Subject: Steering servo for 1/8 and 1/10 scale cars

Hello,

We make components for radio-controlled cars and want a fast high-voltage servo in our range, for steering and throttle. We expect to sell 20,000 a year. It is a middle-priced product: cost matters, but racers pay for speed and torque first. We have our own parts lines and toolroom, so new tooling is fine if that volume repays it. Assembly is by hand.

At 7.4 V it must give 2.06 N m at stall and turn 60 degrees in 0.09 s. It runs straight from the receiver on 6.0 to 8.4 V. It should hold 0.5 N m for as long as the driver likes, and survive a jammed wheel. Our horns are 20 mm long, so the full stall pull also acts sideways on the shaft. Pulses of 1 to 2 ms must give at least 45 degrees each way. If the horn is forced further, the servo must not wreck itself. Play at the horn should stay under 1 degree.

It has to drop into cars already on the track. The mounting plate is 2 mm thick, with a closed opening of 41 by 20.5 mm, and the servo goes in from above, lead first. Four fixing holes lie on 48 by 10 mm and take 4.5 mm grommets. Please stay within 60 mm overall length, 30 mm below the plate's top face and 16 mm above it, and under 70 g. Our horns have the 23-tooth spline, 5.9 mm across and 4 mm long, with an M3 screw. The receiver takes the usual three-way plug for 0.64 mm pins at 2.54 mm pitch.

The cars run in puddles, dust and grit, and they crash. Drivers do strip gears, so our service bench must be able to change them without soldering.

Regards,
Product manager, car electronics

The designer's answer:

Heights are above the base of the case. Positions along the case are measured from its middle, positive toward the output.

**What the car asks of the shaft**

1. **Load cases.**
   - Stall is 2.06 N m. On a 20 mm horn that is 2.06 / 0.020 = 103 N across the shaft.
   - The speed is 60 / 0.09 = 667 degrees a second, or 111 rpm.
   - The long hold of 0.5 N m is a heat problem, and a forced horn is a stop problem.

**Speed and torque from one small motor**

2. **A coreless motor, 17 mm across and 18 mm long.** It fits upright in a 20 mm wide body, and its light rotor reverses quickly. A brushless motor would need a third half-bridge and rotor sensing, which a middle price doesn't favour. This one runs at 21,000 rpm and stalls at 18 mN m and 5.4 A. Lead and bridge leave about 5.2 A and 17.3 mN m.

3. **A ratio of 186 in four spur stages: 10:47, 12:48, 11:34 and 10:32.**
   - Torque: 17.3 mN m x 186 x 0.64 = 2.06 N m. The 0.64 is an estimate for four meshes and three gears on plain pins.
   - Speed: 21,000 / 186 = 113 rpm before drag.
   - Three stages would need about 5.7:1 each. With a 10-tooth pinion of module 0.5, the last wheel would be about 29 mm across, wider than the body.

**Four stages in a 40 mm body**

4. **Folded gears.** With every gear on its own axis in a line, the centres add up to 8.55 + 9 + 9 + 10.5 = 37 mm. With half the motor and half the last wheel, that is 54 mm, and the opening is 41 mm. So gears 1 and 3 share a centre pin at -0.5 mm, and gear 2 turns above the motor. The motor is then only 19 mm from the output.

5. **Gear 2 is a hat over a tower.** The motor pinion occupies the space where gear 2's pin would stand. A 6.2 mm tower on the deck therefore surrounds the pinion and carries the pin above it. The wheel covers the tower with a 6.6 mm bore. A flat on the tower lets gear 1 drop straight down with 0.1 mm to spare.

**260 N at the last mesh**

6. **Steel teeth.** The last mesh carries 2.06 / 0.008 = 258 N. On a 4 mm face of module 0.5, with a form factor of about 0.3, root stress is 258 / (4 x 0.5 x 0.3) = 430 MPa. The two meshes before it see about 400 and 270 MPa. That is too much for brass or plastic, so all gears after the motor pinion are case-hardened 16MnCr5. The motor pinion carries only 12 N and is brass.

7. **A centre pin held at both ends.** Gear 3 puts 258 N and about 105 N on a 2 mm pin. Held only in the deck, it would see (258 x 5.4 + 105 x 8.9) / 0.785 = about 3,000 MPa. Held in the cover too, it sees about 900 MPa with the loads taken as points, about half the yield strength of hardened bearing steel. Its fatigue under reversed stalls, and that of the gear teeth, has still to be worked out. Its upper end pushes with about 230 N. Directly on nylon that is 230 / (2 x 1.7) = 68 MPa. A 5.5 x 2 mm brass bush brings it to a little over 20 MPa.

8. **Two 6 x 10 x 2.5 mm ball bearings, 8.8 mm apart.** The upper one sits in the cover. The lower one sits in a recess under the output gear, on a post of the deck, mostly in height that gear 1 takes up anyway. The horn pull puts 103 x 13.85 / 8.8 = 162 N on the upper bearing. With the mesh force in the worst direction, each can see about 250 N, roughly 1.15 times its static rating.

9. **Tabs and upper bearing in one piece.** The cover carries both, so the upper bearing's load reaches the car without crossing a case joint. The lower bearing's load comes in through the deck.

**A forced horn**

10. **A stop lug on the output gear.** It meets flat shoulders in the cover at 90 degrees each way. Without stops a forced horn would turn the potentiometer past its 220 degrees. Contact is about 2.0 x 2.3 mm at 5.9 mm radius: 2.06 / 0.0059 = 349 N, or 76 MPa on glass-filled nylon.

**Heat, water and position**

11. **An aluminium band round the motor.** At the rated 1.3 A the output holds 1.3 x 18 / 5.4 x 186 x 0.64 = 516 mN m, and the winding loses 1.3² x 1.37 = 2.3 W. The band's cradle takes this from the can. Stall draws 7.4 x 5.2 = 38 W, which the closed case can't shed. The controller therefore cuts back to 1.3 A after half a second, and a thermistor stops the drive at 80 °C. An all-aluminium case would cool better, but its seats and screw threads would have to be machined.

12. **Seals at every opening.** The three case joints have 0.5 mm O-rings in 0.38 mm grooves, squeezed 24%. The shaft has a 0.7 mm ring, and each case screw its own. A rubber strain relief fills the lead's notch. It stands only 0.2 mm proud, so the body passes the 41 mm opening.

13. **A potentiometer on the output itself.** Read further up the train, gear play would become a steering error. An acetal coupler with crush ribs grips its shaft without play. Three wires in a service loop join it to the board, and two join the motor. No wire crosses a moving joint.

**Making it at 20,000 a year**

- Cover, deck and cap: PA6-GF30, injection moulded, with draft. Brass bushes are moulded into cover and deck.
- Band: 6063-T6 extrusion, sawn, milled and anodised. Its constant section includes cradle and screw channels.
- Wheels: blanked or turned, broached, hobbed and hardened.
- Motor pinion: brass, turned, broached and hobbed.
- Steel pinions: turned, hobbed, hardened and ground. Each keys its wheel by its own turned-down teeth and is staked.
- Output gear: metal injection moulded, because spline, lug and pocket would take many cuts. Teeth, thread and bearing seats are finished afterwards.
- Coupler: moulded acetal. Strain relief: moulded rubber. Label and insulating pad: die-cut.
- Board: four-layer FR4.
- Bought: motor, potentiometer, bearings, pins, O-rings, screws, lead and plug.

**Assembly and service**

1. Screw motor and potentiometer under the deck.
2. Set both pins. Drop on gear 1, gear 2, the output gear and gear 3, then grease them.
3. Put shaft seal and upper bearing in the cover, and press it onto the deck's spigot. The gearbox can now be turned over.
4. Slide on the band. Solder lead, motor and potentiometer wires to the board beside the case, lay board and strain relief in place, and solder the motor's tags.
5. Close the cap with four 2 x 27 mm screws, calibrate, test and label.

For new steel gears, take out the four screws and pull off the cover. The wiring stays soldered. The motor pinion is pressed on its shaft inside the tower and is harder to reach.

**Check against the brief**

| Target | Verdict |
|---|---|
| 2.06 N m at 7.4 V | to be tested; 2.06 by calculation, with no margin on an estimated 0.64. If the train loses more, a stronger motor must go in |
| 0.09 s per 60 degrees | to be tested; 113 rpm before drag against 111 needed. That leaves under 2% for drag and nothing for starting from rest: both must be worked out before release, and the motor changed if they take more |
| 6.0 to 8.4 V | to be tested; current is limited to 5.3 A |
| Hold 0.5 N m | not shown: 0.52 N m by current, on the same estimate; the steady temperature at 2.3 W must be worked out against the 80 °C cut-off; temperature to be tested |
| Jammed wheel | to be tested; relies on the cut-back, there is no fuse; the winding's heat in repeated half-second stalls is still to be calculated |
| Sideways stall pull | missed on bearing rating, about 1.15 times static |
| 45 degrees each way | met: controller set for 50, stops at 90 |
| Forced horn | missed on bearing rating: at stall torque the stop's push and the horn's can put about 405 N on the upper bearing, 1.85 times static; 76 MPa on the stop; crash blows to be tested |
| Play under 1 degree | estimated 0.7; to be tested |
| Opening and fixing holes | met: 40.2 x 20 mm body in 41 x 20.5 mm, 4.5 mm holes on 48 x 10 mm |
| 60 mm long, 30 below, 16 above | met as drawn: 54, 26.6 and 14.9 with float; the height above the plate must be checked again with the larger bearings and with the grommets' flanges under the tabs |
| Under 70 g | 62 g estimated; to be weighed |
| Spline, M3, plug | met: the spline is 4.5 mm long, because its lowest 0.5 mm runs out into a cone. One of 4 mm would leave only 3.5 mm for a 4 mm horn |
| Water, dust and grit | to be tested |
| Gears changed without soldering | met for the steel gears; to be tested for the pressed-on motor pinion and for the grip of the coupler's crushed ribs after refitting |
| Middle price | not costed; nor is it shown that 20,000 a year repays the tooling. Both need quotes before release |

The bearing overload occurs only at stall in the worst direction, or against a stop, but the brief asks for both. A horn shorter than 20 mm would raise it. Larger bearings must go in, with static ratings above 410 N for the upper and 270 N for the lower. An upper one of that rating is about 13 mm across and would leave the stop lug 0.5 mm of shoulder instead of 2.0, so the stop must be redesigned with it; whether both fit into the 1.1 mm of height left, less the grommets' flanges, has to be worked out. Whether the races dent is still to be tested. The cover's boss is flat round the shaft and ends 0.3 mm below a horn that is pushed right down. A raised ring there, even 0.3 mm high, would rub on a wide hub.

The model that follows still has the small bearings and the stop that goes with them. I won't release it for tooling until both are changed.

design.py (build123d, millimetres) builds the pieces and their assembly, and ends with product, the parts list, where each made piece names the folder of its shop programs. Its other words: bodies: what moves as one, the first standing still; joins: how the copies of a body hold; joints: a tree, each at 0 in the pose drawn; stops: copies that meet at the end of a range; couples: gears, screws, belts and cables; cables: drawn only; order: each copy with the way it comes from, and how far; show: about six seconds of the product at work; stands: false if it is held, hung or bolted down; mounted: what a wall, door or bench holds; set: formed after fitting; part_of: the larger machine; yearly: how many are made in a year; spec: the ratings, loads, sizes and flows of such a product; drives: what moves each axis; tools: tool points with their payload. Part 1 of 2:

FILE: design.py
"""Standard-size high-voltage RC servo: coreless motor, four steel spur stages, 2.06 N m and 0.09 s per 60 degrees at 7.4 V."""
import math
from collections import namedtuple

from build123d import *


# Case: cap, band, deck and cover, drawn together by four screws from below
LENGTH, WIDTH, CORNER_R = 40, 20, 1
DRAFT = 1
CAP_H, BAND_H, DECK_H = 5.5, 14.4, 3.3
BAND_Z, DECK_Z, SEAM_Z = CAP_H, CAP_H + BAND_H, CAP_H + BAND_H + DECK_H
CASE_CORD, GROOVE_INSET, GROOVE_W, GROOVE_DEPTH = 0.5, 0.42, 0.62, 0.38  # an O-ring in each joint, squeezed 24% when the rims meet
SCREW_X, SCREW_Y = 7.5, 17.5
SCREW_D, SCREW_L, SCREW_HEAD_D, SCREW_HEAD_H = 2, 27, 3.8, 1.2
SCREW_HOLE_D, SCREW_BOSS_R, PILOT_D, PILOT_DEPTH = 2.2, 2, 1.7, 6
SCREW_PLACES = [(sx * SCREW_X, sy * SCREW_Y) for sx in (-1, 1) for sy in (-1, 1)]
LUG_T, LUG_H, LUG_PLAY = 0.9, 1.5, 0.15  # lugs that locate cap and deck in the band
SIDE_LUG_Y, SIDE_LUG_L, END_LUG_X, END_LUG_L = -1, 1.6, 4.6, 1.2
LEAD_IN, FLOOR_R, PLAY = 0.3, 0.3, 0.1

# Gear train: module, teeth, profile shift, and what each tooth is thinned by; 186 to 1
Gear = namedtuple("Gear", "module teeth shift backlash")
PRESSURE_ANGLE, SHIFT, ROOT_ROUND = 20, 0.4, 0.38
MOTOR_PINION, WHEEL_1 = Gear(0.3, 10, SHIFT, 0.01), Gear(0.3, 47, -SHIFT, 0.05)
PINION_1, WHEEL_2 = Gear(0.3, 12, SHIFT, 0.03), Gear(0.3, 48, -SHIFT, 0.03)
PINION_2, WHEEL_3 = Gear(0.4, 11, SHIFT, 0.015), Gear(0.4, 34, -SHIFT, 0.015)
PINION_3, OUTPUT_WHEEL = Gear(0.5, 10, SHIFT, 0.01), Gear(0.5, 32, -SHIFT, 0.01)
OUTPUT_Y = 10
CENTRE_Y = OUTPUT_Y - PINION_3.module * (PINION_3.teeth + OUTPUT_WHEEL.teeth) / 2
TOWER_Y = CENTRE_Y - PINION_2.module * (PINION_2.teeth + WHEEL_3.teeth) / 2
MOTOR_Y = CENTRE_Y - MOTOR_PINION.module * (MOTOR_PINION.teeth + WHEEL_1.teeth) / 2
WHEEL_1_W, WHEEL_2_W, WHEEL_3_W, OUTPUT_W = 1, 1.5, 2.2, 4  # face widths
WHEEL_GAP, PINION_2_W, MOTOR_PINION_W = 0.3, 2.6, 1.8  # the gap outlasts the gears' end float of 0.2
PINION_1_W, PINION_3_W = WHEEL_2_W + 2 * WHEEL_GAP, OUTPUT_W + 2 * WHEEL_GAP
PRESS, END_PLAY, EDGE_BREAK = 0.02, 0.05, 0.1

# Each pinion keys its wheel by a soft stub of turned-down teeth. Only their ground tips press, which closes the bore by 0.005 at most; their ends are staked over
Stub = namedtuple("Stub", "d length pilot bore")
STUB_PRESS, STAKE = 0.01, 0.15
HAT_D, HAT_ROOM_D, HAT_H, HAT_TOP_T = 8.8, 6.6, 6, 1.5  # wheel 2 covers the tower
STUB_1, STUB_2, STUB_3 = Stub(3.8, WHEEL_1_W, 3.3, 2.03), Stub(4.6, HAT_TOP_T, 3.9, 2.02), Stub(5.2, WHEEL_3_W, 4.4, 2.02)  # bores reamed, not honed

# Gear pins, and their brass bushes, which are moulded in on the tool's core pins
Bush = namedtuple("Bush", "d length boss_d")
PIN_D, CENTRE_PIN_L, TOWER_PIN_L, PIN_FLOAT = 2, 13.8, 7.8, 0.2
CENTRE_BUSH, TOWER_BUSH = Bush(5.5, 2, 8.5), Bush(3.5, 1.6, 6)  # 23 and 16 MPa on the nylon at stall
BUSH_CHAMFER, BUSH_PROUD, SEAT_FLOOR = 0.15, 0.15, 0.8
DECK_BUSH_Z = DECK_Z + SEAT_FLOOR
GEAR_1_Z = DECK_BUSH_Z + CENTRE_BUSH.length + END_PLAY
GEAR_3_Z = GEAR_1_Z + WHEEL_1_W + PINION_1_W + END_PLAY
WHEEL_3_Z = GEAR_3_Z + PINION_3_W
COVER_BUSH_Z = WHEEL_3_Z + WHEEL_3_W + 2 * END_PLAY
GEAR_2_Z = GEAR_1_Z + WHEEL_1_W + WHEEL_GAP
PINION_2_Z = GEAR_2_Z + HAT_H - HAT_TOP_T
TOWER_TOP, TOWER_PIN_Z = PINION_2_Z - END_PLAY, COVER_BUSH_Z + TOWER_BUSH.length - PIN_FLOAT - TOWER_PIN_L
MOTOR_PINION_Z = GEAR_1_Z - (MOTOR_PINION_W - WHEEL_1_W) / 2
COVER_BUSHES = [(CENTRE_BUSH, CENTRE_Y), (TOWER_BUSH, TOWER_Y)]

# Output gear, between two MR106 ball bearings
BEARING_BORE, BEARING_D, BEARING_W, INNER_RING_D, OUTER_RING_BORE = 6, 10, 2.5, 7.2, 8.8
RING_RELIEF, BEARING_PLAY, BEARING_PRESS, OUTPUT_FLOAT = 0.15, 0.01, 0.01, 0.2
LOWER_BEARING_Z, UPPER_BEARING_Z = 24.2, 33
OUTPUT_Z, OUTPUT_TEETH_Z, OUTPUT_TOP = 24.3, 26.1, 41.3  # hub and teeth
HUB_D, COLLAR_D, COLLAR_ROOT_R = 11.6, 6.5, 0.2
SPLINE_TEETH, SPLINE_D, SPLINE_ROOT_D, SPLINE_LAND, SPLINE_L, SPLINE_CHAMFER, SPLINE_DRAFT = 23, 5.9, 5.3, 0.15, 4.5, 0.45, 0.3  # 23T servo horn spline
SPLINE_RUN_OUT = 0.5  # a cone that leads the shaft seal onto the journal; the horn has the 4 mm above it
HORN_SCREW_D, HORN_TAP_DEPTH, HORN_DRILL_D, HORN_DRILL_DEPTH, HORN_SINK_D = 3, 6, 2.5, 7.5, 3.4  # M3 horn screw
STOP_R, STOP_W, STOP_H, TRAVEL = 7.1, 3, 2.6, 90  # a lug in one piece with wheel and collar
SEAL_CORD, GLAND_D, GLAND_MOUTH_D, GLAND_LEAD, GLAND_TOP, SHAFT_HOLE_D = 0.7, 7.15, 7.7, 0.25, 36.35, 6.2

# Acetal coupler in the output gear: six crush ribs grip the potentiometer's blade without play, and yield to its run-out
BLADE_T, BLADE_H = 1.5, 2
POCKET_L, POCKET_W, POCKET_DEPTH, COUPLER_H, COUPLER_PRESS = 6.2, 4.2, 2.2, 2.1, 0.05
SLOT_L, SLOT_W, CRUSH_R, CRUSH_PITCH, CRUSH, SLOT_LEAD = 3.2, 1.7, 0.35, 1.9, 0.08, 0.4

# Cover
WALL, TOP_Z = 1.2, 35.7
TAB_Z, TAB_T, TAB_SPAN, TAB_R = 26.6, 2.2, 54, 1.5
MOUNT_X, MOUNT_Y, MOUNT_D, MOUNT_SLOT_W = 10, 48, 4.5, 2.6  # standard servo mounting, 48 x 10
GUSSET_T, GUSSET_H, GUSSET_L = 1.3, 2.5, 5.6
LEDGE = [(-21, 30.6), (-17.6, 30.6), (3.8, 35.1), (9.2, 35.1), (16.8, 31.6), (21, 31.6)]  # y, z of the side walls' top edge
LEDGE_BLEND_R, LEDGE_EDGE_R, LEDGE_ROOT_R = 4, 0.3, 0.5
HUMP_Z, HUMP_DRAFT, HUMP_EDGE_R = 29, 2, 0.8
HUMP_HALF, HUMP_NOSE_HALF, HUMP_WIDEST_Y, HUMP_END_Y, HUMP_CORNER_R = 9, 7, 8, 19, 2.5
NOSE = [(-22, 32.1), (-17.2, 32.6), (-15.3, TOP_Z)]  # y, z of nose and ramp
NOSE_BLEND_R, NOSE_ROUND_R, NOSE_ROUND_Z = 1.2, 1.7, 30.8
SHIELD_H, SHIELD_Y, SHIELD_END_Y, SHIELD_HALF, SHIELD_FRONT_HALF, SHIELD_END_HALF = 0.3, -5, 17.8, 7.85, 5.6, 5.4
RIDGES, RIDGE_PITCH, RIDGE_W, RIDGE_L, RIDGE_H, RIDGE_Y = 5, 1.8, 1.1, 6.6, 0.25, -1.2  # they run out toward the boss
BOSS_D, BOSS_TOP = 14.5, 37  # it ends 0.3 below the horn
LABEL_W, LABEL_L, LABEL_R, LABEL_T, LABEL_Y, LABEL_PLAY = 13.4, 8.8, 1.3, 0.2, -10.1, 0.15
HOUSING_D, SHOULDER_X, SHOULDER_L, SHOULDER_Z, SHOULDER_ROOM = 12.4, 4.9, 6.5, 30.4, 0.4  # bearing housing and stop shoulders
SHOULDER_CORE_D, SHOULDER_CORE_L, SHOULDER_CORE_X, SHOULDER_CORE_Y, SHOULDER_CORE_H = 1.2, 3, 7.7, 5.6, 3.2
WEB_T = 2.5  # ties the bush bosses to each other and to the housing

# Deck: its spigot has the cover's draft and seats in it without play
PLATE_T, SPIGOT_T, SPIGOT_H, SPIGOT_LEAD, SPIGOT_PRESS = 2.2, 0.9, 2.5, 0.5, 0.04
BEAM_T, RIB_T, RIB_TOP, GEAR_ROOM = 2.4, 1.5, 23.9, 0.15  # beam and ribs that brace the bearing post
TOWER_D, TOWER_ROOM_TOP = 6.2, 24.9
POST_TOP = LOWER_BEARING_Z + BEARING_W - 2 * END_PLAY
POT_PAD_D, POT_PAD_H, POT_BOSS_D = 4, 1.5, 7.2

# Band
BAND_WALL, CRADLE_D, CRADLE_WALL, CRADLE_HORN, CHANNEL_GAP, DIE_R = 1.5, 17.1, 1.3, 5, 1.4, 0.4
NOTCH_W, NOTCH_FLARE, NOTCH_H = 6, 0.4, 3.4  # for the strain relief, wider outside

# Cap
CAP_WALL, CAP_FLOOR, CAP_DRAFT, CAP_EDGE_R, RELIEF_R, RELIEF_H, RELIEF_EDGE_R = 1.45, 1, 1.5, 0.8, 2.1, 1.3, 1
SCREW_SEAL_CORD, SCREW_GLAND_D, SCREW_GLAND_H = 0.5, 3.2, 0.4
REST_YS, REST_W, REST_L = (2.4, 11.8), 0.6, 1  # these hold the board in its seat
PAD_W, PAD_L, PAD_T, PAD_Y = 13, 9, 1, 9.5

# Motor and potentiometer
MOTOR_D, MOTOR_L, BRUSH_CAP_D, BRUSH_CAP_H, MOTOR_PILOT_D, MOTOR_PILOT_H = 17, 18, 9, 1.2, 4.2, 1
MOTOR_SHAFT_D, MOTOR_SHAFT_FLAT, MOTOR_SCREW_X, MOTOR_SCREW_D, MOTOR_SCREW_L, MOTOR_HOLE_D = 1.5, 0.15, 5, 1.6, 4, 1.8
MOTOR_SCREW_HEAD_D, MOTOR_SCREW_HEAD_H = 3.2, 1.3  # ISO 7045
TAG_X, TAG_Y, TAG_W, TAG_T, TAG_H = 4.2, 4.6, 1.4, 0.3, 1.4
POT_W, POT_L, POT_H, POT_EAR_T, POT_SCREW_X, POT_SCREW_L, POT_SCREW_HEAD_D = 9, 11, 4, 1, 6.3, 6, 3.4
POT_BUSH_D, POT_BUSH_H, POT_SHAFT_D, POT_PIN_PITCH, POT_PIN_Y, POT_PIN_H = 4, 2.5, 3, 2.5, -4.2, 1.5
POT_Z = DECK_Z - POT_PAD_H

# Board, lead and plug
BOARD_W, BOARD_L, BOARD_Y, BOARD_R, BOARD_T, TONGUE_W, TONGUE_END = 17.4, 15.2, 7.8, 1.5, 0.8, 10, 17.2
BOARD_Z, BOARD_SEAT_DEPTH = BAND_Z, BOARD_T + END_PLAY
LEAD_PADS = [(-2.2, 14.4), (0, 14.4), (2.2, 14.4)]  # signal, plus, ground
MOTOR_PADS = [(-2.5, 4.2), (2.5, 4.2)]
POT_PADS = [(4.2, 13.7), (5.8, 13.7), (7.4, 13.7)]  # ground, wiper, 5 V
WIRE_D, LEAD_Z, LEAD_SLANT = 1.4, BAND_Z + NOTCH_H / 2, 5.8
MOTOR_WIRE_D, POT_WIRE_D, LOOP_X, LOOP_R, LOOP_Z = 1, 0.7, -7.2, 3, 12  # the potentiometer's wires lie in a service loop
LEAD_RUN = [(0, 48, 1.4, 0.02), (3, 70, 1.5, 0.25), (10, 94, 1.7, 0.3), (15, 130, 2.7, 0)]  # x, y, rise and heading of the lead
FLANGE_T, FLANGE_LAP, NOSE_L, NOSE_INSET = 0.9, 0.8, 0.2, 0.3  # strain relief; its nose passes a 41 mm tray
RELIEF_SQUEEZE, GRIP_D, GRIP_WEB, FUNNEL_L = 0.4, 1.3, 0.6, 0.7  # it slides on the lead until the notch squeezes it
PLUG_W, PLUG_L, PLUG_H, PLUG_KEY, PLUG_PITCH, PLUG_X, PLUG_Y = 7.9, 14, 2.7, 0.7, 2.54, -6, 35  # JR servo plug
CONTACT_W, CONTACT_L, CONTACT_PIN, PLUG_FRONT_T = 1.7, 11, 0.64, 0.8

ON_BASE = (Align.CENTER, Align.CENTER, Align.MIN)
UNDER_TOP = (Align.CENTER, Align.CENTER, Align.MAX)


def level(z):
    return Plane.XY.offset(z)


def tip_d(gear):
    return gear.module * (gear.teeth + 2 + 2 * gear.shift)


def root_d(gear):
    return gear.module * (gear.teeth - 2.5 + 2 * gear.shift)


def polar(radius, degrees):
    return radius * math.cos(math.radians(degrees)), radius * math.sin(math.radians(degrees))


def cone_height(d, point_angle=118):
    return d / 2 / math.tan(math.radians(point_angle / 2))


def half_tooth(gear, radius):
    """Half the angle that an involute tooth takes up at that radius."""
    alpha, pitch_r = math.radians(PRESSURE_ANGLE), gear.module * gear.teeth / 2
    there = math.acos(min(1, pitch_r * math.cos(alpha) / radius))
    thickness = gear.module * (math.pi / 2 + 2 * gear.shift * math.tan(alpha)) - gear.backlash
    return math.degrees(thickness / 2 / pitch_r + math.tan(alpha) - alpha - math.tan(there) + there)


def tooth_outline(gear, z=0, outside_d=None):
    """Spur teeth with one tooth on +X, topped at outside_d."""
    tip_r, root_r = (outside_d or tip_d(gear)) / 2, root_d(gear) / 2
    base_r = gear.module * gear.teeth / 2 * math.cos(math.radians(PRESSURE_ANGLE))
    foot_r, pitch = max(base_r, root_r + 1.5 * ROOT_ROUND * gear.module), 360 / gear.teeth
    flank = [(r, half_tooth(gear, r)) for r in (foot_r, 0.55 * foot_r + 0.45 * tip_r, tip_r)]
    root = flank[0][1] + math.degrees(max(ROOT_ROUND * gear.module, 0.7 * (foot_r - root_r)) / root_r)
    with BuildLine() as tooth:
        for side in (-1, 1):
            ThreePointArc(*[polar(r, side * half) for r, half in flank])
            TangentArc(polar(root_r, side * root), polar(foot_r, side * flank[0][1]), tangent=polar(1, side * (root - 90)))
        ThreePointArc(*[polar(tip_r, side * flank[2][1]) for side in (-1, 0, 1)])
        ThreePointArc(polar(root_r, root), polar(root_r, pitch / 2), polar(root_r, pitch - root))
    with BuildSketch(level(z)) as outline:
        make_face([edge.rotate(Axis.Z, k * pitch) for k in range(gear.teeth) for edge in tooth.edges()])
    return outline.sketch


def half_section(points):
    """A turned profile of (radius, z) points, to revolve about Z."""
    with BuildSketch(Plane.XZ) as section:
        with BuildLine():
            Polyline(*points, close=True)
        make_face()
    return section.sketch


def case_outline(z):
    with BuildSketch(level(z)) as outline:
        RectangleRounded(WIDTH, LENGTH, CORNER_R)
    return outline.sketch


def room_outline(z, wall, boss_r=SCREW_BOSS_R):
    """The inside of a case piece, with a screw boss blended into each corner."""
    with BuildSketch(level(z)) as room:
        Rectangle(WIDTH - 2 * wall, LENGTH - 2 * wall)
        with Locations(*SCREW_PLACES):
            Circle(boss_r, mode=Mode.SUBTRACT)
        fillet(room.vertices(), DIE_R)
    return room.sketch


def round_the_screws(z, inset):
    """An outline that follows the case and passes outside the four screws."""
    with BuildSketch(level(z)) as outline:
        RectangleRounded(WIDTH - 2 * inset, LENGTH - 2 * inset, WIDTH / 2 - SCREW_X - inset)
    return outline.sketch


def groove_outline(z):
    return round_the_screws(z, GROOVE_INSET) - round_the_screws(z, GROOVE_INSET + GROOVE_W)


def lug_outline(z, backing=0):
    """Six lugs that bear on the band's inside; backing carries them out to the wall."""
    reach = BAND_WALL + LUG_PLAY + LUG_T / 2 - backing / 2
    with BuildSketch(level(z)) as lugs:
        with Locations((0, SIDE_LUG_Y)), GridLocations(WIDTH - 2 * reach, 0, 2, 1):
            Rectangle(LUG_T + backing, SIDE_LUG_L)
        with GridLocations(2 * END_LUG_X, LENGTH - 2 * reach, 2, 2):
            Rectangle(END_LUG_L, LUG_T + backing)
    return lugs.sketch


def side_view(points, radius, drop=0):
    """All that lies under a line of (y, z) points, with its corners blended."""
    line = [(y, z - drop) for y, z in points]
    with BuildSketch(Plane.YZ) as side:
        with BuildLine():
            FilletPolyline(*line, radius=radius)
            Polyline(line[-1], (line[-1][0], DECK_Z), (line[0][0], DECK_Z), line[0])
        make_face()
    return side.sketch


def hump_outline(inset=0):
    half, nose_y = HUMP_HALF - inset, NOSE[0][0]
    with BuildSketch(level(HUMP_Z)) as plan:
        with BuildLine():
            FilletPolyline((half, HUMP_WIDEST_Y), (half, HUMP_END_Y - inset), (-half, HUMP_END_Y - inset), (-half, HUMP_WIDEST_Y), radius=HUMP_CORNER_R - inset)
            for side in (-1, 1):
                TangentArc((side * half, HUMP_WIDEST_Y), (side * (HUMP_NOSE_HALF - inset), nose_y), tangent=(0, -1))
            Line((inset - HUMP_NOSE_HALF, nose_y), (HUMP_NOSE_HALF - inset, nose_y))
        make_face()
    return plan.sketch


def cover_body():
    """The cover's outer form: side walls that end in a sloping ledge, and a hump with a ramp and a nose."""
    with BuildPart() as hump:
        extrude(hump_outline(), amount=BOSS_TOP - HUMP_Z, taper=HUMP_DRAFT)
        extrude(side_view([*NOSE, (LENGTH / 2, TOP_Z)], NOSE_BLEND_R), amount=WIDTH, both=True, mode=Mode.INTERSECT)
        crown = [face for face in hump.faces() if face.normal_at().Z > 0.3]
        fillet([edge for face in crown for edge in face.edges() if abs(edge.center().X) > 1 or edge.center().Y > OUTPUT_Y], HUMP_EDGE_R)
    with BuildPart() as body:
        extrude(side_view(LEDGE, LEDGE_BLEND_R), amount=WIDTH, both=True)
        add(hump.part)
        fillet([edge for edge in body.edges(Select.NEW) if edge.center().Y > -LENGTH / 2], LEDGE_ROOT_R)
        extrude(case_outline(TAB_Z), amount=BOSS_TOP - TAB_Z, taper=DRAFT, mode=Mode.INTERSECT)
        fillet([edge for edge in body.edges(Select.NEW) if edge.center().Z > HUMP_Z], LEDGE_EDGE_R)
        with BuildSketch(Plane.YZ):
            with Locations((NOSE_ROUND_R - LENGTH / 2, NOSE_ROUND_Z)):
                Rectangle(2 * NOSE_ROUND_R, 2 * NOSE_ROUND_R, align=(Align.MAX, Align.MIN))
                Circle(NOSE_ROUND_R, mode=Mode.SUBTRACT)
        extrude(amount=WIDTH / 2, both=True, mode=Mode.SUBTRACT)
    return body.part


def stop_shoulders():
    """Two cored blocks, against which the stop lug lies flat; they run on round wheel 3 into the side walls, and the upper bearing passes between them"""
    height, seat_h = TOP_Z - SHOULDER_Z, UPPER_BEARING_Z - SHOULDER_Z
    with BuildPart() as shoulders:
        with BuildSketch(level(SHOULDER_Z)):
            with Locations((0, OUTPUT_Y - STOP_W / 2)), GridLocations(WIDTH / 2 + SHOULDER_X, 0, 2, 1):
                Rectangle(WIDTH / 2 - SHOULDER_X, SHOULDER_L, align=(Align.CENTER, Align.MAX))
            with Locations((0, CENTRE_Y)):
                Circle(tip_d(WHEEL_3) / 2 + SHOULDER_ROOM, mode=Mode.SUBTRACT)
        extrude(amount=height, taper=-DRAFT)
        with BuildSketch(level(SHOULDER_Z)):
            with Locations((0, OUTPUT_Y)):
                Circle((BEARING_D + LEAD_IN) / 2)
        extrude(amount=seat_h, taper=DRAFT, mode=Mode.SUBTRACT)
        with BuildSketch(level(SHOULDER_Z)):
            with Locations((0, SHOULDER_CORE_Y)), GridLocations(2 * SHOULDER_CORE_X, 0, 2, 1):
                SlotOverall(SHOULDER_CORE_L, SHOULDER_CORE_D, rotation=90)
        extrude(amount=SHOULDER_CORE_H, taper=DRAFT, mode=Mode.SUBTRACT)
    return shoulders.part


def cover_room():
    """The gear room, a wall's thickness inside the outer form, less the housings, bosses and stops that hang in it."""
    ceiling, nose_y, nose_z = TOP_Z - WALL, WALL + LEAD_IN - LENGTH / 2, NOSE[1][1] - WALL
    ramp = [(nose_y, HUMP_Z - WALL), (nose_y + 0.1, nose_z - LEAD_IN), (NOSE[1][0] + WALL / 2, nose_z), (NOSE[2][0] + WALL / 2, ceiling), (LENGTH / 2, ceiling)]
    with BuildPart() as upper:
        extrude(hump_outline(WALL), amount=TOP_Z - HUMP_Z, taper=HUMP_DRAFT)
        extrude(side_view(ramp, DIE_R), amount=WIDTH, both=True, mode=Mode.INTERSECT)
    with BuildPart() as room:
        extrude(side_view(LEDGE, LEDGE_BLEND_R, WALL), amount=WIDTH, both=True)
        add(upper.part)
        extrude(room_outline(SEAM_Z, WALL), amount=TOP_Z - SEAM_Z, taper=DRAFT, mode=Mode.INTERSECT)
        with BuildSketch(level(UPPER_BEARING_Z)):
            with Locations((0, OUTPUT_Y)):
                Circle(HOUSING_D / 2)
                Rectangle(WIDTH, STOP_W / 2, align=(Align.CENTER, Align.MAX))  # ties the stop shoulders to the housing and the side walls
        extrude(amount=TOP_Z - UPPER_BEARING_Z, taper=-DRAFT, mode=Mode.SUBTRACT)
        with BuildSketch(level(COVER_BUSH_Z + BUSH_PROUD)):
            for size, y in COVER_BUSHES:
                with Locations((0, y)):
                    Circle(size.boss_d / 2)
        extrude(amount=TOP_Z - COVER_BUSH_Z, taper=-DRAFT, mode=Mode.SUBTRACT)
        with Locations((0, TOWER_Y, UPPER_BEARING_Z + PLAY)):
            Box(WEB_T, OUTPUT_Y - TOWER_Y, TOP_Z - UPPER_BEARING_Z, align=(Align.CENTER, Align.MIN, Align.MIN), mode=Mode.SUBTRACT)
        add(stop_shoulders(), mode=Mode.SUBTRACT)
    return room.part


def seat(d, depth, lead_in=LEAD_IN):
    """A blind seat from z = 0 up, with a lead-in at its mouth."""
    with BuildPart() as hole:
        revolve(half_section([(0, 0), (d / 2 + lead_in / 2, 0), (d / 2, lead_in), (d / 2, depth), (0, depth)]), Axis.Z)
    return hole.part


def make_cover():
    body, room = cover_body(), cover_room()
    shield_top, tab_top, bearing_top = TOP_Z + SHIELD_H, TAB_Z + TAB_T, UPPER_BEARING_Z + BEARING_W
    with BuildPart() as cover:
        add(body)
        extrude(case_outline(TAB_Z), amount=SEAM_Z - TAB_Z, taper=DRAFT)
        # Mounting tabs with slotted holes and gussets
        with BuildSketch(level(TAB_Z)):
            RectangleRounded(WIDTH, TAB_SPAN, TAB_R)
        extrude(amount=TAB_T, taper=DRAFT)
        with BuildSketch(level(TAB_Z)):
            with GridLocations(MOUNT_X, MOUNT_Y, 2, 2):
                Circle(MOUNT_D / 2)
            with GridLocations(MOUNT_X, TAB_SPAN, 2, 2):
                Rectangle(MOUNT_SLOT_W, TAB_SPAN - MOUNT_Y)
        extrude(amount=TAB_T, mode=Mode.SUBTRACT)
        with BuildSketch(Plane.YZ):
            root = LENGTH / 2 - WALL / 2
            with BuildLine():
                Polyline((root, tab_top), (root + GUSSET_L + WALL / 2, tab_top), (LENGTH / 2 - 0.2, tab_top + GUSSET_H), (root, tab_top + GUSSET_H), close=True)
            make_face()
            mirror(about=Plane.YZ)
        extrude(amount=GUSSET_T / 2, both=True)
        # Shield, ridges, shaft boss and label recess
        with BuildSketch(level(TOP_Z)):
            with BuildLine():
                for side in (-1, 1):
                    TangentArc((side * SHIELD_HALF, HUMP_WIDEST_Y), (side * SHIELD_FRONT_HALF, SHIELD_Y), tangent=(0, -1))
                    Line((side * SHIELD_HALF, HUMP_WIDEST_Y), (side * SHIELD_HALF, OUTPUT_Y + 1))
                    TangentArc((side * SHIELD_HALF, OUTPUT_Y + 1), (side * SHIELD_END_HALF, SHIELD_END_Y), tangent=(0, 1))
                Line((-SHIELD_FRONT_HALF, SHIELD_Y), (SHIELD_FRONT_HALF, SHIELD_Y))
                Line((-SHIELD_END_HALF, SHIELD_END_Y), (SHIELD_END_HALF, SHIELD_END_Y))
            make_face()
        extrude(amount=SHIELD_H)
        with BuildSketch(level(shield_top)):
            with Locations((0, RIDGE_Y)), GridLocations(RIDGE_PITCH, 0, RIDGES, 1):
                RectangleRounded(RIDGE_W, RIDGE_L, DIE_R)
        extrude(amount=RIDGE_H)
        with BuildSketch(Plane.YZ):
            with Locations((RIDGE_Y, shield_top)):
                Polygon((-RIDGE_L / 2, RIDGE_H), (RIDGE_L / 2 - DIE_R, 0), (RIDGE_L / 2, 0), (RIDGE_L / 2, RIDGE_H), align=None)
        extrude(amount=RIDGES * RIDGE_PITCH / 2, both=True, mode=Mode.SUBTRACT)
        with BuildSketch(level(shield_top)):
            with Locations((0, OUTPUT_Y)):
                Circle(BOSS_D / 2)
        extrude(amount=BOSS_TOP - shield_top, taper=3 * DRAFT)
        fillet(cover.edges().group_by(Axis.Z)[-1], LEDGE_EDGE_R)
        with BuildSketch(level(TOP_Z)):
            with Locations((0, LABEL_Y)):
                RectangleRounded(LABEL_W + 2 * LABEL_PLAY, LABEL_L + 2 * LABEL_PLAY, LABEL_R + LABEL_PLAY)
        extrude(amount=-LABEL_T, mode=Mode.SUBTRACT)
        # Gear room, bearing seat, seal gland, bush seats and screw pilots
        add(room, mode=Mode.SUBTRACT)
        with Locations((0, OUTPUT_Y, UPPER_BEARING_Z)):
            add(seat(BEARING_D - PRESS, BEARING_W), mode=Mode.SUBTRACT)
        with Locations((0, OUTPUT_Y, bearing_top)):
            Cylinder(OUTER_RING_BORE / 2, RING_RELIEF, align=ON_BASE, mode=Mode.SUBTRACT)
            Cone(GLAND_MOUTH_D / 2, GLAND_D / 2, GLAND_LEAD, align=ON_BASE, mode=Mode.SUBTRACT)
            Cylinder(GLAND_D / 2, GLAND_TOP - bearing_top, align=ON_BASE, mode=Mode.SUBTRACT)
            Cylinder(SHAFT_HOLE_D / 2, BOSS_TOP - bearing_top, align=ON_BASE, mode=Mode.SUBTRACT)
        for size, y in COVER_BUSHES:
            with Locations((0, y, COVER_BUSH_Z)):
                Cylinder(size.d / 2, size.length, align=ON_BASE, mode=Mode.SUBTRACT)
        with Locations(*[(x, y, SEAM_Z) for x, y in SCREW_PLACES]):
            add(seat(PILOT_D, PILOT_DEPTH), mode=Mode.SUBTRACT)
    return cover.part


def pinion_room():
    """The motor's pilot seat, and the room for its pinion, which opens through the tower's flat toward wheel 1."""
    with BuildPart() as room:
        with Locations((0, MOTOR_Y, DECK_Z)):
            add(seat(MOTOR_PILOT_D + PRESS, MOTOR_PILOT_H))
        with BuildSketch(level(DECK_Z + MOTOR_PILOT_H)):
            with Locations((0, MOTOR_Y)):
                Circle((MOTOR_PILOT_D + PRESS) / 2)
        extrude(amount=TOWER_ROOM_TOP - DECK_Z - MOTOR_PILOT_H, taper=DRAFT / 2)
    return room.part


def make_deck():
    floor, spigot_top, wheel_r = DECK_Z + PLATE_T, SEAM_Z + SPIGOT_H, tip_d(WHEEL_1) / 2
    boss_top = DECK_BUSH_Z + CENTRE_BUSH.length - BUSH_PROUD
    with BuildPart() as deck:
        extrude(case_outline(DECK_Z), amount=DECK_H, taper=DRAFT)
        # Spigot, tight on the cover's four walls and clear of its screw bosses
        extrude(room_outline(SEAM_Z, WALL - SPIGOT_PRESS / 2, SCREW_BOSS_R + LUG_PLAY), amount=SPIGOT_H - SPIGOT_LEAD, taper=DRAFT)
        extrude(deck.faces().sort_by(Axis.Z)[-1], amount=SPIGOT_LEAD, taper=25)
        extrude(room_outline(spigot_top, WALL + SPIGOT_T, SCREW_BOSS_R + LUG_PLAY + SPIGOT_T), amount=floor - spigot_top, taper=DRAFT, mode=Mode.SUBTRACT)
        fillet(deck.edges().filter_by_position(Axis.Z, floor - END_PLAY, floor + END_PLAY).filter_by(Plane.XY), FLOOR_R)
        # Post for the lower bearing, braced above the plate by a beam and three ribs; its foot clears wheel 1
        with BuildSketch(level(floor)):
            with Locations((0, OUTPUT_Y)):
                Rectangle(WIDTH - 2 * WALL - SPIGOT_T, BEAM_T)
                with GridLocations(2 * POT_SCREW_X, 0, 2, 1):
                    Circle(POT_PAD_D / 2)
                for angle in (45, 90, 135):
                    Rectangle(LENGTH / 2 - OUTPUT_Y - WALL - SPIGOT_T / 2, RIB_T, rotation=angle, align=(Align.MIN, Align.CENTER))
        extrude(amount=RIB_TOP - floor)
        with Locations((0, OUTPUT_Y, floor)):
            Cylinder(INNER_RING_D / 2, LOWER_BEARING_Z - floor, align=ON_BASE)
            Cylinder((BEARING_BORE - BEARING_PLAY) / 2, POST_TOP - floor, align=ON_BASE)
        chamfer(deck.edges().group_by(Axis.Z)[-1], LEAD_IN)
        with Locations((0, CENTRE_Y, boss_top - GEAR_ROOM)):
            Cylinder(wheel_r + GEAR_ROOM, LOWER_BEARING_Z - floor, align=ON_BASE, mode=Mode.SUBTRACT)
        # Boss round the centre bush
        with Locations((0, CENTRE_Y, floor)):
            Cylinder(CENTRE_BUSH.boss_d / 2, boss_top - floor, align=ON_BASE)
        with Locations((0, CENTRE_Y, DECK_BUSH_Z)):
            Cylinder(CENTRE_BUSH.d / 2, CENTRE_BUSH.length, align=ON_BASE, mode=Mode.SUBTRACT)
        # Tower for gear 2's pin; wheel 1 drops past its flat, which lies on the pin's unloaded side
        with BuildSketch(level(floor)):
            with Locations((0, TOWER_Y)):
                Circle(TOWER_D / 2)
            with Locations((0, CENTRE_Y - wheel_r - PLAY)):
                Rectangle(TOWER_D, TOWER_D, align=(Align.CENTER, Align.MIN), mode=Mode.SUBTRACT)
        extrude(amount=TOWER_TOP - floor, taper=DRAFT / 2)
        chamfer(deck.edges().group_by(Axis.Z)[-1].filter_by(GeomType.CIRCLE), LEAD_IN)
        with Locations(Location((0, TOWER_Y, TOWER_TOP), (180, 0, 0))):
            add(seat(PIN_D - PRESS / 2, TOWER_TOP - TOWER_PIN_Z, 2 * EDGE_BREAK), mode=Mode.SUBTRACT)
        add(pinion_room(), mode=Mode.SUBTRACT)
        # Beam, rib, boss and pads under the post, on which the potentiometer lies
        with BuildSketch(level(POT_Z)):
            with Locations((0, OUTPUT_Y)):
                Circle(POT_BOSS_D / 2)
                Rectangle(2 * POT_SCREW_X, BEAM_T)
                Rectangle(RIB_T, LENGTH - 2 * (OUTPUT_Y + BAND_WALL + LUG_PLAY))
                with GridLocations(2 * POT_SCREW_X, 0, 2, 1):
                    Circle(POT_PAD_D / 2)
        extrude(amount=POT_PAD_H)
        with Locations((0, OUTPUT_Y, POT_Z)):
            add(seat(POT_BUSH_D + PRESS, POT_BUSH_H + PLAY), mode=Mode.SUBTRACT)
            Cylinder(POT_SHAFT_D / 2 + PLAY, POST_TOP - POT_Z, align=ON_BASE, mode=Mode.SUBTRACT)
            with GridLocations(2 * POT_SCREW_X, 0, 2, 1):
                add(seat(PILOT_D, RIB_TOP - POT_Z), mode=Mode.SUBTRACT)
        # Lugs, seal grooves and screw holes
        extrude(lug_outline(DECK_Z), amount=-LUG_H)
        chamfer(deck.edges(Select.LAST).group_by(Axis.Z)[0], LEAD_IN * 2 / 3)
        extrude(groove_outline(DECK_Z), amount=GROOVE_DEPTH, mode=Mode.SUBTRACT)
        extrude(groove_outline(SEAM_Z), amount=-GROOVE_DEPTH, mode=Mode.SUBTRACT)
        with Locations((0, MOTOR_Y, DECK_Z)), GridLocations(2 * MOTOR_SCREW_X, 0, 2, 1):
            Cylinder(MOTOR_HOLE_D / 2, PLATE_T, align=ON_BASE, mode=Mode.SUBTRACT)
        with Locations(*[(x, y, DECK_Z) for x, y in SCREW_PLACES]):
            add(seat(SCREW_HOLE_D, DECK_H, EDGE_BREAK), mode=Mode.SUBTRACT)
    return deck.part


def band_section(cradle_d=CRADLE_D):
    """The extruded section: a motor cradle, a room for the electronics and four open screw channels, inside."""
    with BuildSketch() as rooms:
        with Locations((0, MOTOR_Y)):
            Rectangle(WIDTH - 2 * BAND_WALL, LENGTH / 2 - BAND_WALL - MOTOR_Y, align=(Align.CENTER, Align.MIN))
            Circle(CRADLE_D / 2 + CRADLE_WALL, mode=Mode.SUBTRACT)
            Circle(cradle_d / 2)
        with Locations(*SCREW_PLACES):
            Circle(SCREW_BOSS_R, mode=Mode.SUBTRACT)
        with Locations((0, BAND_WALL - LENGTH / 2)):
            Rectangle(2 * (SCREW_X - SCREW_BOSS_R), CRADLE_HORN, align=(Align.CENTER, Align.MIN))
        with GridLocations(0, LENGTH - 2 * BAND_WALL - CHANNEL_GAP, 1, 2):
            Rectangle(2 * SCREW_X, CHANNEL_GAP)
        with Locations(*SCREW_PLACES):
            Circle(SCREW_HOLE_D / 2)
        fillet([corner for corner in rooms.vertices() if abs(corner.Y - MOTOR_Y) > 1], DIE_R)
    with BuildSketch() as section:
        add(case_outline(0))
        add(rooms.sketch, mode=Mode.SUBTRACT)
    return section.sketch


def notch_outline(z=0, larger=0):
    """The lead's notch through the end wall, about the middle of its outer face; it widens outward, so the strain relief can't be pushed in."""
    with BuildSketch(level(z)) as notch:
        half = (NOTCH_W + larger) / 2
        Polygon((-half, -BAND_WALL), (half, -BAND_WALL), (half + NOTCH_FLARE, 0), (-half - NOTCH_FLARE, 0), align=None)
    return notch.sketch


def make_band():
    with BuildPart() as band:
        extrude(band_section(), amount=BAND_H)
        extrude(Pos(0, LENGTH / 2) * notch_outline(), amount=NOTCH_H, mode=Mode.SUBTRACT)
        # Seat for the board
        with BuildSketch():
            with Locations((0, BOARD_Y)):
                RectangleRounded(BOARD_W + 2 * PLAY, BOARD_L + 2 * PLAY, BOARD_R + PLAY)
        extrude(amount=BOARD_SEAT_DEPTH, mode=Mode.SUBTRACT)
    return band.part


def relief_outline(z, radius):
    """The corners of the cap that are set back for the screw heads."""
    with BuildSketch(level(z)) as corners:
        with GridLocations(2 * (SCREW_X + RELIEF_R), 2 * (SCREW_Y + RELIEF_R), 2, 2):
            RectangleRounded(2 * (RELIEF_R + radius), 2 * (RELIEF_R + radius), radius)
    return corners.sketch


def make_cap():
    with BuildPart() as room:
        extrude(room_outline(CAP_H, CAP_WALL), amount=CAP_FLOOR - CAP_H, taper=DRAFT)
        fillet(room.edges().group_by(Axis.Z)[0], FLOOR_R)
        with BuildSketch(level(CAP_H)):  # clears the motor's can
            with Locations((0, MOTOR_Y)):
                Circle(MOTOR_D / 2 + LUG_PLAY)
        extrude(amount=DECK_Z - MOTOR_L + BRUSH_CAP_H - LEAD_IN - CAP_H, taper=DRAFT)
        extrude(relief_outline(0, RELIEF_R + CAP_FLOOR), amount=RELIEF_H + CAP_FLOOR, mode=Mode.SUBTRACT)
    with BuildPart() as cap:
        extrude(case_outline(CAP_H), amount=RELIEF_H - CAP_H, taper=CAP_DRAFT)
        # The foot, set back at its corners and blended all round
        with BuildSketch(level(RELIEF_H)) as foot:
            inset = (CAP_H - RELIEF_H) * math.tan(math.radians(CAP_DRAFT))
            Rectangle(WIDTH - 2 * inset, LENGTH - 2 * inset)
            add(relief_outline(0, RELIEF_R), mode=Mode.SUBTRACT)
            fillet([corner for corner in foot.vertices() if abs(corner.X) > SCREW_X + 1 or abs(corner.Y) > SCREW_Y + 1], RELIEF_EDGE_R)
        extrude(amount=-RELIEF_H, taper=CAP_DRAFT)
        fillet(cap.edges().group_by(Axis.Z)[0], CAP_EDGE_R)
        add(room.part, mode=Mode.SUBTRACT)
        # Board rests, lugs, seal groove, screw holes and O-ring glands
        with BuildSketch(level(CAP_H)):
            with Locations(*[(0, y) for y in REST_YS]), GridLocations(WIDTH - 2 * CAP_WALL, 0, 2, 1):
                Rectangle(2 * REST_W, REST_L)
        extrude(amount=CAP_FLOOR - CAP_H, taper=-DRAFT)
        extrude(lug_outline(CAP_H, CAP_WALL / 2), amount=CAP_FLOOR - CAP_H, taper=-DRAFT)
        extrude(lug_outline(CAP_H), amount=LUG_H)
        chamfer(cap.edges().group_by(Axis.Z)[-1], LEAD_IN * 2 / 3)
        extrude(groove_outline(CAP_H), amount=-GROOVE_DEPTH, mode=Mode.SUBTRACT)
        with Locations(*[(x, y, RELIEF_H) for x, y in SCREW_PLACES]):
            Cylinder(SCREW_HOLE_D / 2, CAP_H - RELIEF_H, align=ON_BASE, mode=Mode.SUBTRACT)
            Cylinder(SCREW_GLAND_D / 2, SCREW_GLAND_H, align=ON_BASE, mode=Mode.SUBTRACT)
    return cap.part


def make_label():
    with BuildPart() as label:
        with BuildSketch():
            RectangleRounded(LABEL_W, LABEL_L, LABEL_R)
        extrude(amount=LABEL_T)
    return label.part


def make_insulating_pad():
    with BuildPart() as pad:
        with BuildSketch():
            RectangleRounded(PAD_W, PAD_L, CORNER_R)
        extrude(amount=PAD_T)
    return pad.part


def lead_way(length):
    """The way for the flat lead, from the flange's back, with a funnel at the nose."""
    back = BAND_WALL + FLANGE_T
    with BuildPart() as way:
        with BuildSketch(Plane.XZ.offset(back)):
            with Locations((0, NOTCH_H / 2)):
                Rectangle(2 * WIRE_D, GRIP_WEB)
                with GridLocations(WIRE_D, 0, 3, 1):
                    Circle(GRIP_D / 2)
        extrude(amount=-length)
        with BuildSketch(Plane.XZ.offset(-NOSE_L)):
            with Locations((0, NOTCH_H / 2)):
                SlotCenterToCenter(2 * WIRE_D, WIRE_D + FUNNEL_L)
        extrude(amount=FUNNEL_L, taper=25)
    return way.part


def make_strain_relief():
    """Its origin is the middle of the band's outer face, at the foot of the notch. The flange takes the lead's pull."""
    with BuildPart() as relief:
        extrude(notch_outline(0, 1.5 * RELIEF_SQUEEZE), amount=NOTCH_H + RELIEF_SQUEEZE)
        chamfer(relief.edges().group_by(Axis.Z)[-1].sort_by(SortBy.LENGTH)[:2], RELIEF_SQUEEZE)
        with Locations((0, -BAND_WALL, 0)):
            Box(NOTCH_W + 2 * FLANGE_LAP, FLANGE_T, NOTCH_H + FLANGE_LAP, align=(Align.CENTER, Align.MAX, Align.MIN))
        with BuildSketch(Plane.XZ):
            with Locations((0, NOTCH_H / 2)):
                RectangleRounded(NOTCH_W + 2 * (NOTCH_FLARE - NOSE_INSET), NOTCH_H - 2 * NOSE_INSET, CORNER_R)
        extrude(amount=-NOSE_L)
        add(lead_way(FLANGE_T + BAND_WALL + NOSE_L), mode=Mode.SUBTRACT)
    return relief.part


def pinion(gear, width, stub, flare=STAKE):
    """A pinion on a stub of turned-down teeth, bored to run on its pin. Before it is staked, the stub ends in a lead-in: a negative flare."""
    with BuildPart() as part:
        extrude(tooth_outline(gear), amount=stub.length + width)
        revolve(half_section([(stub.d / 2 + flare, 0), (stub.d / 2, STAKE), (stub.d / 2, stub.length), (tip_d(gear), stub.length), (tip_d(gear), 0)]), Axis.Z, mode=Mode.SUBTRACT)
        Hole(stub.bore / 2)
        chamfer(part.edges(Select.LAST).filter_by(GeomType.CIRCLE), EDGE_BREAK)
    return part.part


def make_pinion_1():
    return pinion(PINION_1, PINION_1_W, STUB_1)


def make_pinion_2():
    return pinion(PINION_2, PINION_2_W, STUB_2)


def make_pinion_3():
    return pinion(PINION_3, PINION_3_W, STUB_3)


def star_outline(gear, stub):
    """The hole for a stub: tight on its tips, size for size on its flanks and clear of its roots."""
    with BuildSketch() as star:
        add(tooth_outline(gear, 0, stub.d - STUB_PRESS))
        Circle(stub.pilot / 2)
    return star.sketch


def star_hole(gear, stub):
    """Countersunk at z = 0 for the staking, and at the far end as a lead-in."""
    sink_r, mouth_r, pilot_r = stub.d / 2 + STAKE, stub.d / 2 + END_PLAY, stub.pilot / 2 - END_PLAY
    with BuildPart() as hole:
        extrude(star_outline(gear, stub), amount=stub.length)
        revolve(half_section([(0, 0), (sink_r, 0), (pilot_r, sink_r - pilot_r), (pilot_r, stub.length - mouth_r + pilot_r), (mouth_r, stub.length), (0, stub.length)]), Axis.Z)
    return hole.part


def make_wheel_1():
    with BuildPart() as wheel:
        extrude(tooth_outline(WHEEL_1), amount=WHEEL_1_W)
        add(star_hole(PINION_1, STUB_1), mode=Mode.SUBTRACT)
    return wheel.part


def make_wheel_2():
    with BuildPart() as wheel:
        extrude(tooth_outline(WHEEL_2), amount=WHEEL_2_W)
        Cylinder(HAT_D / 2, HAT_H, align=ON_BASE)
        chamfer(wheel.edges().group_by(Axis.Z)[-1], LEAD_IN)
        add(seat(HAT_ROOM_D, HAT_H - HAT_TOP_T), mode=Mode.SUBTRACT)
        with Locations((0, 0, HAT_H - HAT_TOP_T)):
            add(star_hole(PINION_2, STUB_2), mode=Mode.SUBTRACT)
    return wheel.part


def make_wheel_3():
    with BuildPart() as wheel:
        extrude(tooth_outline(WHEEL_3), amount=WHEEL_3_W)
        add(star_hole(PINION_3, STUB_3), mode=Mode.SUBTRACT)
    return wheel.part


def flatted_shaft(z=0, smaller=0):
    with BuildSketch(level(z)) as section:
        Circle((MOTOR_SHAFT_D - smaller) / 2)
        with Locations(((MOTOR_SHAFT_D - smaller) / 2 - MOTOR_SHAFT_FLAT, 0)):
            Rectangle(MOTOR_SHAFT_D, MOTOR_SHAFT_D, align=(Align.MIN, Align.CENTER), mode=Mode.SUBTRACT)
    return section.sketch


def make_motor_pinion():
    with BuildPart() as part:
        extrude(tooth_outline(MOTOR_PINION), amount=MOTOR_PINION_W)
        tip_r, lead = tip_d(MOTOR_PINION) / 2, MOTOR_PINION_W - LEAD_IN
        revolve(half_section([(tip_r - LEAD_IN, MOTOR_PINION_W), (tip_r + PLAY, lead - PLAY), (tip_r + PLAY, MOTOR_PINION_W)]), Axis.Z, mode=Mode.SUBTRACT)  # leads wheel 1 into mesh
        extrude(flatted_shaft(0, PRESS), amount=MOTOR_PINION_W, mode=Mode.SUBTRACT)
    return part.part


# Heights on the output gear, from the end of its hub
TEETH_FROM, TEETH_TO = OUTPUT_TEETH_Z - OUTPUT_Z, OUTPUT_TEETH_Z + OUTPUT_W - OUTPUT_Z
RECESS_DEPTH, COLLAR_TO, OUTPUT_L = LOWER_BEARING_Z + BEARING_W - OUTPUT_Z, UPPER_BEARING_Z - OUTPUT_Z - OUTPUT_FLOAT, OUTPUT_TOP - OUTPUT_Z
JOURNAL_D, SPLINE_FROM, POCKET_FROM = BEARING_BORE - BEARING_PLAY, OUTPUT_L - SPLINE_L, RECESS_DEPTH + RING_RELIEF


def spline():
    pitch, land, tip_r = 360 / SPLINE_TEETH, math.degrees(SPLINE_LAND / SPLINE_D), SPLINE_D / 2
    tooth = [(SPLINE_D, -land), (SPLINE_D, land), (SPLINE_ROOT_D, (pitch - land) / 2), (SPLINE_ROOT_D, (pitch + land) / 2)]
    with BuildPart() as part:
        with BuildSketch(level(SPLINE_FROM)):
            Polygon(*[polar(d / 2, k * pitch + at) for k in range(SPLINE_TEETH) for d, at in tooth], align=None)
        extrude(amount=SPLINE_L, taper=SPLINE_DRAFT)
        revolve(half_section([(tip_r - SPLINE_CHAMFER, OUTPUT_L), (tip_r + 1, OUTPUT_L), (tip_r + 1, OUTPUT_L - SPLINE_CHAMFER - 1)]), Axis.Z, mode=Mode.SUBTRACT)
        with Locations((0, 0, SPLINE_FROM)):
            Cone(JOURNAL_D / 2, SPLINE_ROOT_D / 2 - END_PLAY, SPLINE_RUN_OUT, align=ON_BASE)
    return part.part


def output_hollow(stock=0):
    """The lower bearing's recess, relieved over its inner ring, and the pocket for the coupler"""
    with BuildPart() as hollow:
        add(seat(BEARING_D - BEARING_PRESS - 2 * stock, RECESS_DEPTH, LEAD_IN + 2 * stock))
        Cylinder(OUTER_RING_BORE / 2, POCKET_FROM, align=ON_BASE)
        with BuildSketch(level(POCKET_FROM)):
            SlotOverall(POCKET_L, POCKET_W)
        extrude(amount=POCKET_DEPTH)
    return hollow.part


def stop_lug():
    """It ends inside the root circle, where the hob passes; its flanks have the draft of the cover's shoulders"""
    with BuildPart() as lug:
        with BuildSketch(Plane.XZ) as section:
            with Locations((0, TEETH_TO)):
                Trapezoid(STOP_W, STOP_H, 90 - DRAFT, align=(Align.CENTER, Align.MIN))
                Rectangle(2 * STOP_W, STOP_H, align=(Align.CENTER, Align.MAX))
            fillet([corner for corner in section.vertices() if abs(corner.Y - TEETH_TO) < PLAY and abs(corner.X) < STOP_W - PLAY], LEAD_IN)
        extrude(amount=-STOP_R)
        with BuildSketch(level(TEETH_TO)):
            Circle(STOP_R)
        extrude(amount=STOP_H, taper=DRAFT, mode=Mode.INTERSECT)
    return lug.part


def collar_root(gear):
    return gear.edges().filter_by(GeomType.CIRCLE).filter_by_position(Axis.Z, TEETH_TO, TEETH_TO).filter_by(lambda edge: edge.is_closed and edge.radius < HUB_D / 2)


def make_output_gear():
    sink, tap_end, drill_end = (HORN_SINK_D - HORN_SCREW_D) / 2, OUTPUT_L - HORN_TAP_DEPTH, OUTPUT_L - HORN_DRILL_DEPTH
    with BuildPart() as gear:
        Cylinder(HUB_D / 2, TEETH_FROM, align=ON_BASE)
        extrude(tooth_outline(OUTPUT_WHEEL, TEETH_FROM), amount=OUTPUT_W)
        Cylinder(COLLAR_D / 2, COLLAR_TO, align=ON_BASE)
        fillet(collar_root(gear), COLLAR_ROOT_R)
        add(stop_lug())
        Cylinder(JOURNAL_D / 2, SPLINE_FROM, align=ON_BASE)
        add(spline())
        # Tapped hole for the horn screw
        revolve(half_section([(0, OUTPUT_L), (HORN_SINK_D / 2, OUTPUT_L), (HORN_SCREW_D / 2, OUTPUT_L - sink), (HORN_SCREW_D / 2, tap_end), (HORN_DRILL_D / 2, tap_end),
                              (HORN_DRILL_D / 2, drill_end), (0, drill_end - cone_height(HORN_DRILL_D))]), Axis.Z, mode=Mode.SUBTRACT)
        add(output_hollow(), mode=Mode.SUBTRACT)
    return gear.part


def make_coupler():
    with BuildPart() as coupler:
        with BuildSketch():
            SlotOverall(POCKET_L + COUPLER_PRESS, POCKET_W + COUPLER_PRESS)
        extrude(amount=COUPLER_H)
        chamfer(coupler.edges().group_by(Axis.Z)[-1], LEAD_IN)
        with BuildSketch():
            RectangleRounded(SLOT_L, SLOT_W, FLOOR_R)
            with GridLocations(CRUSH_PITCH, BLADE_T - CRUSH + 2 * CRUSH_R, 2, 2):
                Circle(CRUSH_R, mode=Mode.SUBTRACT)
            with GridLocations(POT_SHAFT_D - CRUSH + 2 * CRUSH_R, 0, 2, 1):
                Circle(CRUSH_R, mode=Mode.SUBTRACT)
        extrude(amount=COUPLER_H, mode=Mode.SUBTRACT)
        # The funnel turns the blade into line
        with BuildSketch():
            RectangleRounded(SLOT_L + SLOT_LEAD, SLOT_W + SLOT_LEAD, 2 * FLOOR_R)
        extrude(amount=SLOT_LEAD, taper=45, mode=Mode.SUBTRACT)
    return coupler.part


def bush(size):
    """Its straight knurl keys it in the moulding; drawn plain"""
    with BuildPart() as part:
        Cylinder(size.d / 2, size.length, align=ON_BASE)
        Hole(PIN_D / 2)
        chamfer(part.edges(Select.LAST).filter_by(GeomType.CIRCLE), BUSH_CHAMFER)
    return part.part

def make_centre_bush():
    return bush(CENTRE_BUSH)


def make_tower_bush():
    return bush(TOWER_BUSH)


def board_outline():
    with BuildSketch() as outline:
        with Locations((0, BOARD_Y)):
            RectangleRounded(BOARD_W, BOARD_L, BOARD_R)
            Rectangle(TONGUE_W, TONGUE_END - BOARD_Y, align=(Align.CENTER, Align.MIN))
        fillet([corner for corner in outline.vertices() if abs(abs(corner.X) - TONGUE_W / 2) < PLAY], BOARD_R / 3)
    return outline.sketch


def make_board():
    with BuildPart() as board:
        extrude(board_outline(), amount=BOARD_T)
    return board.part


# Bought parts
def make_motor_case():
    """Coreless motor 1718; its origin is the middle of the mounting face."""
    can_l = MOTOR_L - BRUSH_CAP_H
    with BuildPart() as case:
        Cylinder(MOTOR_D / 2, can_l, align=UNDER_TOP)
        chamfer(case.edges().filter_by(GeomType.CIRCLE), LEAD_IN)
        Cylinder(BRUSH_CAP_D / 2, MOTOR_L, align=UNDER_TOP)
        Cylinder(MOTOR_PILOT_D / 2, MOTOR_PILOT_H, align=ON_BASE)
        with Locations((0, TAG_Y, -can_l)), GridLocations(2 * TAG_X, 0, 2, 1):
            Box(TAG_W, TAG_T, TAG_H, align=UNDER_TOP)
        with Locations((0, 0, MOTOR_PILOT_H)):
            Cylinder(MOTOR_SHAFT_D / 2 + 0.02, can_l, align=UNDER_TOP, mode=Mode.SUBTRACT)
        with GridLocations(2 * MOTOR_SCREW_X, 0, 2, 1):
            Cylinder(MOTOR_SCREW_D / 2, MOTOR_SCREW_L, align=UNDER_TOP, mode=Mode.SUBTRACT)
    return case.part


def make_motor_rotor():
    seat_z = MOTOR_PINION_Z - DECK_Z
    with BuildPart() as shaft:
        with Locations((0, 0, seat_z)):
            Cylinder(MOTOR_SHAFT_D / 2, seat_z + MOTOR_L - BRUSH_CAP_H - MOTOR_PILOT_H - END_PLAY, align=UNDER_TOP)
        extrude(flatted_shaft(seat_z), amount=MOTOR_PINION_W)
    return shaft.part


def make_potentiometer_body():
    """Its origin is the middle of the face that lies on the deck's pads."""
    with BuildPart() as body:
        with BuildSketch():
            RectangleRounded(POT_W, POT_L, CORNER_R)
        extrude(amount=-POT_H)
        with BuildSketch():
            SlotCenterToCenter(2 * POT_SCREW_X, POT_PAD_D)
            with GridLocations(2 * POT_SCREW_X, 0, 2, 1):
                Circle(SCREW_D / 2 + PLAY, mode=Mode.SUBTRACT)
        extrude(amount=-POT_EAR_T)
        Cylinder(POT_BUSH_D / 2, POT_BUSH_H, align=ON_BASE)
        with Locations((0, POT_PIN_Y, -POT_H)), GridLocations(POT_PIN_PITCH, 0, 3, 1):
            Box(1, TAG_T, POT_PIN_H, align=UNDER_TOP)
        with Locations((0, 0, POT_BUSH_H)):
            Cylinder(POT_SHAFT_D / 2 + 0.02, POT_BUSH_H + POT_H - 1, align=UNDER_TOP, mode=Mode.SUBTRACT)
    return body.part


def make_potentiometer_shaft():
    blade_z = OUTPUT_Z + RECESS_DEPTH - POT_Z
    with BuildPart() as shaft:
        with Locations((0, 0, blade_z)):
            Cylinder(POT_SHAFT_D / 2, blade_z + POT_H - 1 - END_PLAY, align=UNDER_TOP)
        with BuildSketch(level(blade_z)):
            Circle(POT_SHAFT_D / 2)
            Rectangle(POT_SHAFT_D, BLADE_T, mode=Mode.INTERSECT)
        extrude(amount=BLADE_H)
        chamfer(shaft.edges().group_by(Axis.Z)[-1], 2 * EDGE_BREAK)
    return shaft.part


def ring(bore, outside):
    with BuildPart() as part:
        Cylinder(outside / 2, BEARING_W, align=ON_BASE)
        Hole(bore / 2)
        chamfer(part.edges().filter_by(GeomType.CIRCLE), EDGE_BREAK)
    return part.part


def make_bearing_inner_ring():
    with BuildPart() as part:
        add(ring(BEARING_BORE, INNER_RING_D))
        with Locations((0, 0, BEARING_W / 2)):  # balls and cage as one band
            Cylinder(OUTER_RING_BORE / 2 - 0.02, BEARING_W / 2)
        Hole(BEARING_BORE / 2)
    return part.part


def make_bearing_outer_ring():
    return ring(OUTER_RING_BORE, BEARING_D)


def dowel(d, length):
    with BuildPart() as pin:
        Cylinder(d / 2, length, align=ON_BASE)
        chamfer(pin.edges().filter_by(GeomType.CIRCLE), 2 * EDGE_BREAK)
    return pin.part


def o_ring(bore, cord):
    with BuildPart() as part:
        Torus((bore + cord) / 2, cord / 2)
    return part.part


def make_case_seal():
    """A round O-ring, stretched 3% round the inner wall of its groove, which holds it while the case is open."""
    path = round_the_screws(0, GROOVE_INSET + GROOVE_W / 2).wire()
    with BuildPart() as seal:
        with BuildSketch(Plane(path @ 0, z_dir=path % 0)):
            Circle(CASE_CORD / 2)
        sweep(path=path)
    return seal.part


def pan_screw(d, length, head_d, head_h):
    with BuildPart() as screw:
        Cylinder(head_d / 2, head_h, align=ON_BASE)
        fillet(screw.edges().group_by(Axis.Z)[-1], head_h / 2)
        Cylinder(d / 2, length, align=UNDER_TOP)
        chamfer(screw.edges().group_by(Axis.Z)[0], d / 8)
        with BuildSketch(level(head_h)):
            Rectangle(d, d / 4)
            Rectangle(d / 4, d)
        extrude(amount=-0.7 * head_h, mode=Mode.SUBTRACT)
    return screw.part


def make_plug_housing():
    """Keyed by two bevels; the lead enters at y = 0 and the mouth faces -y."""
    with BuildPart() as plug:
        Box(PLUG_W, PLUG_L, PLUG_H, align=(Align.CENTER, Align.MAX, Align.MIN))
        chamfer(plug.edges().filter_by(Axis.Y).group_by(Axis.Z)[-1], PLUG_KEY)
        with Locations((0, 0, PLUG_H / 2 - PLAY)), GridLocations(PLUG_PITCH, 0, 3, 1):
            Box(CONTACT_W, PLUG_L - PLUG_FRONT_T, CONTACT_W, align=(Align.CENTER, Align.MAX, Align.CENTER), mode=Mode.SUBTRACT)
            Box(1, PLUG_L, 1, align=(Align.CENTER, Align.MAX, Align.CENTER), mode=Mode.SUBTRACT)
    return plug.part


def make_plug_contact():
    with BuildPart() as contact:
        Box(CONTACT_W, CONTACT_L, CONTACT_W, align=(Align.CENTER, Align.MIN, Align.CENTER))
        Box(CONTACT_PIN, CONTACT_L / 2, CONTACT_PIN, align=(Align.CENTER, Align.MIN, Align.CENTER), mode=Mode.SUBTRACT)
    return contact.part


def meshed(wheel, wheel_turn, pinion_gear, bearing):
    """The turn that puts a pinion in mesh with a wheel; bearing is the way from the wheel to the pinion."""
    phase = (bearing - wheel_turn) * wheel.teeth / 360
    return (bearing + 180 - (0.5 - phase) * 360 / pinion_gear.teeth) % (360 / pinion_gear.teeth)


TURN_3 = meshed(OUTPUT_WHEEL, 0, PINION_3, -90)
TURN_2 = meshed(WHEEL_3, TURN_3, PINION_2, -90)
TURN_1 = meshed(WHEEL_2, TURN_2, PINION_1, 90)
TURN_MOTOR = meshed(WHEEL_1, TURN_1, MOTOR_PINION, -90)
UPSIDE_DOWN = Rot(180, 0, 0)
CONTACT_Y, CONTACT_Z = PLUG_Y - PLUG_L + PLUG_FRONT_T, PLUG_H / 2 - PLAY

if __name__ == "__main__":
    case_seal, centre_bush, contact = make_case_seal(), make_centre_bush(), make_plug_contact()
    inner_ring, outer_ring = make_bearing_inner_ring(), make_bearing_outer_ring()
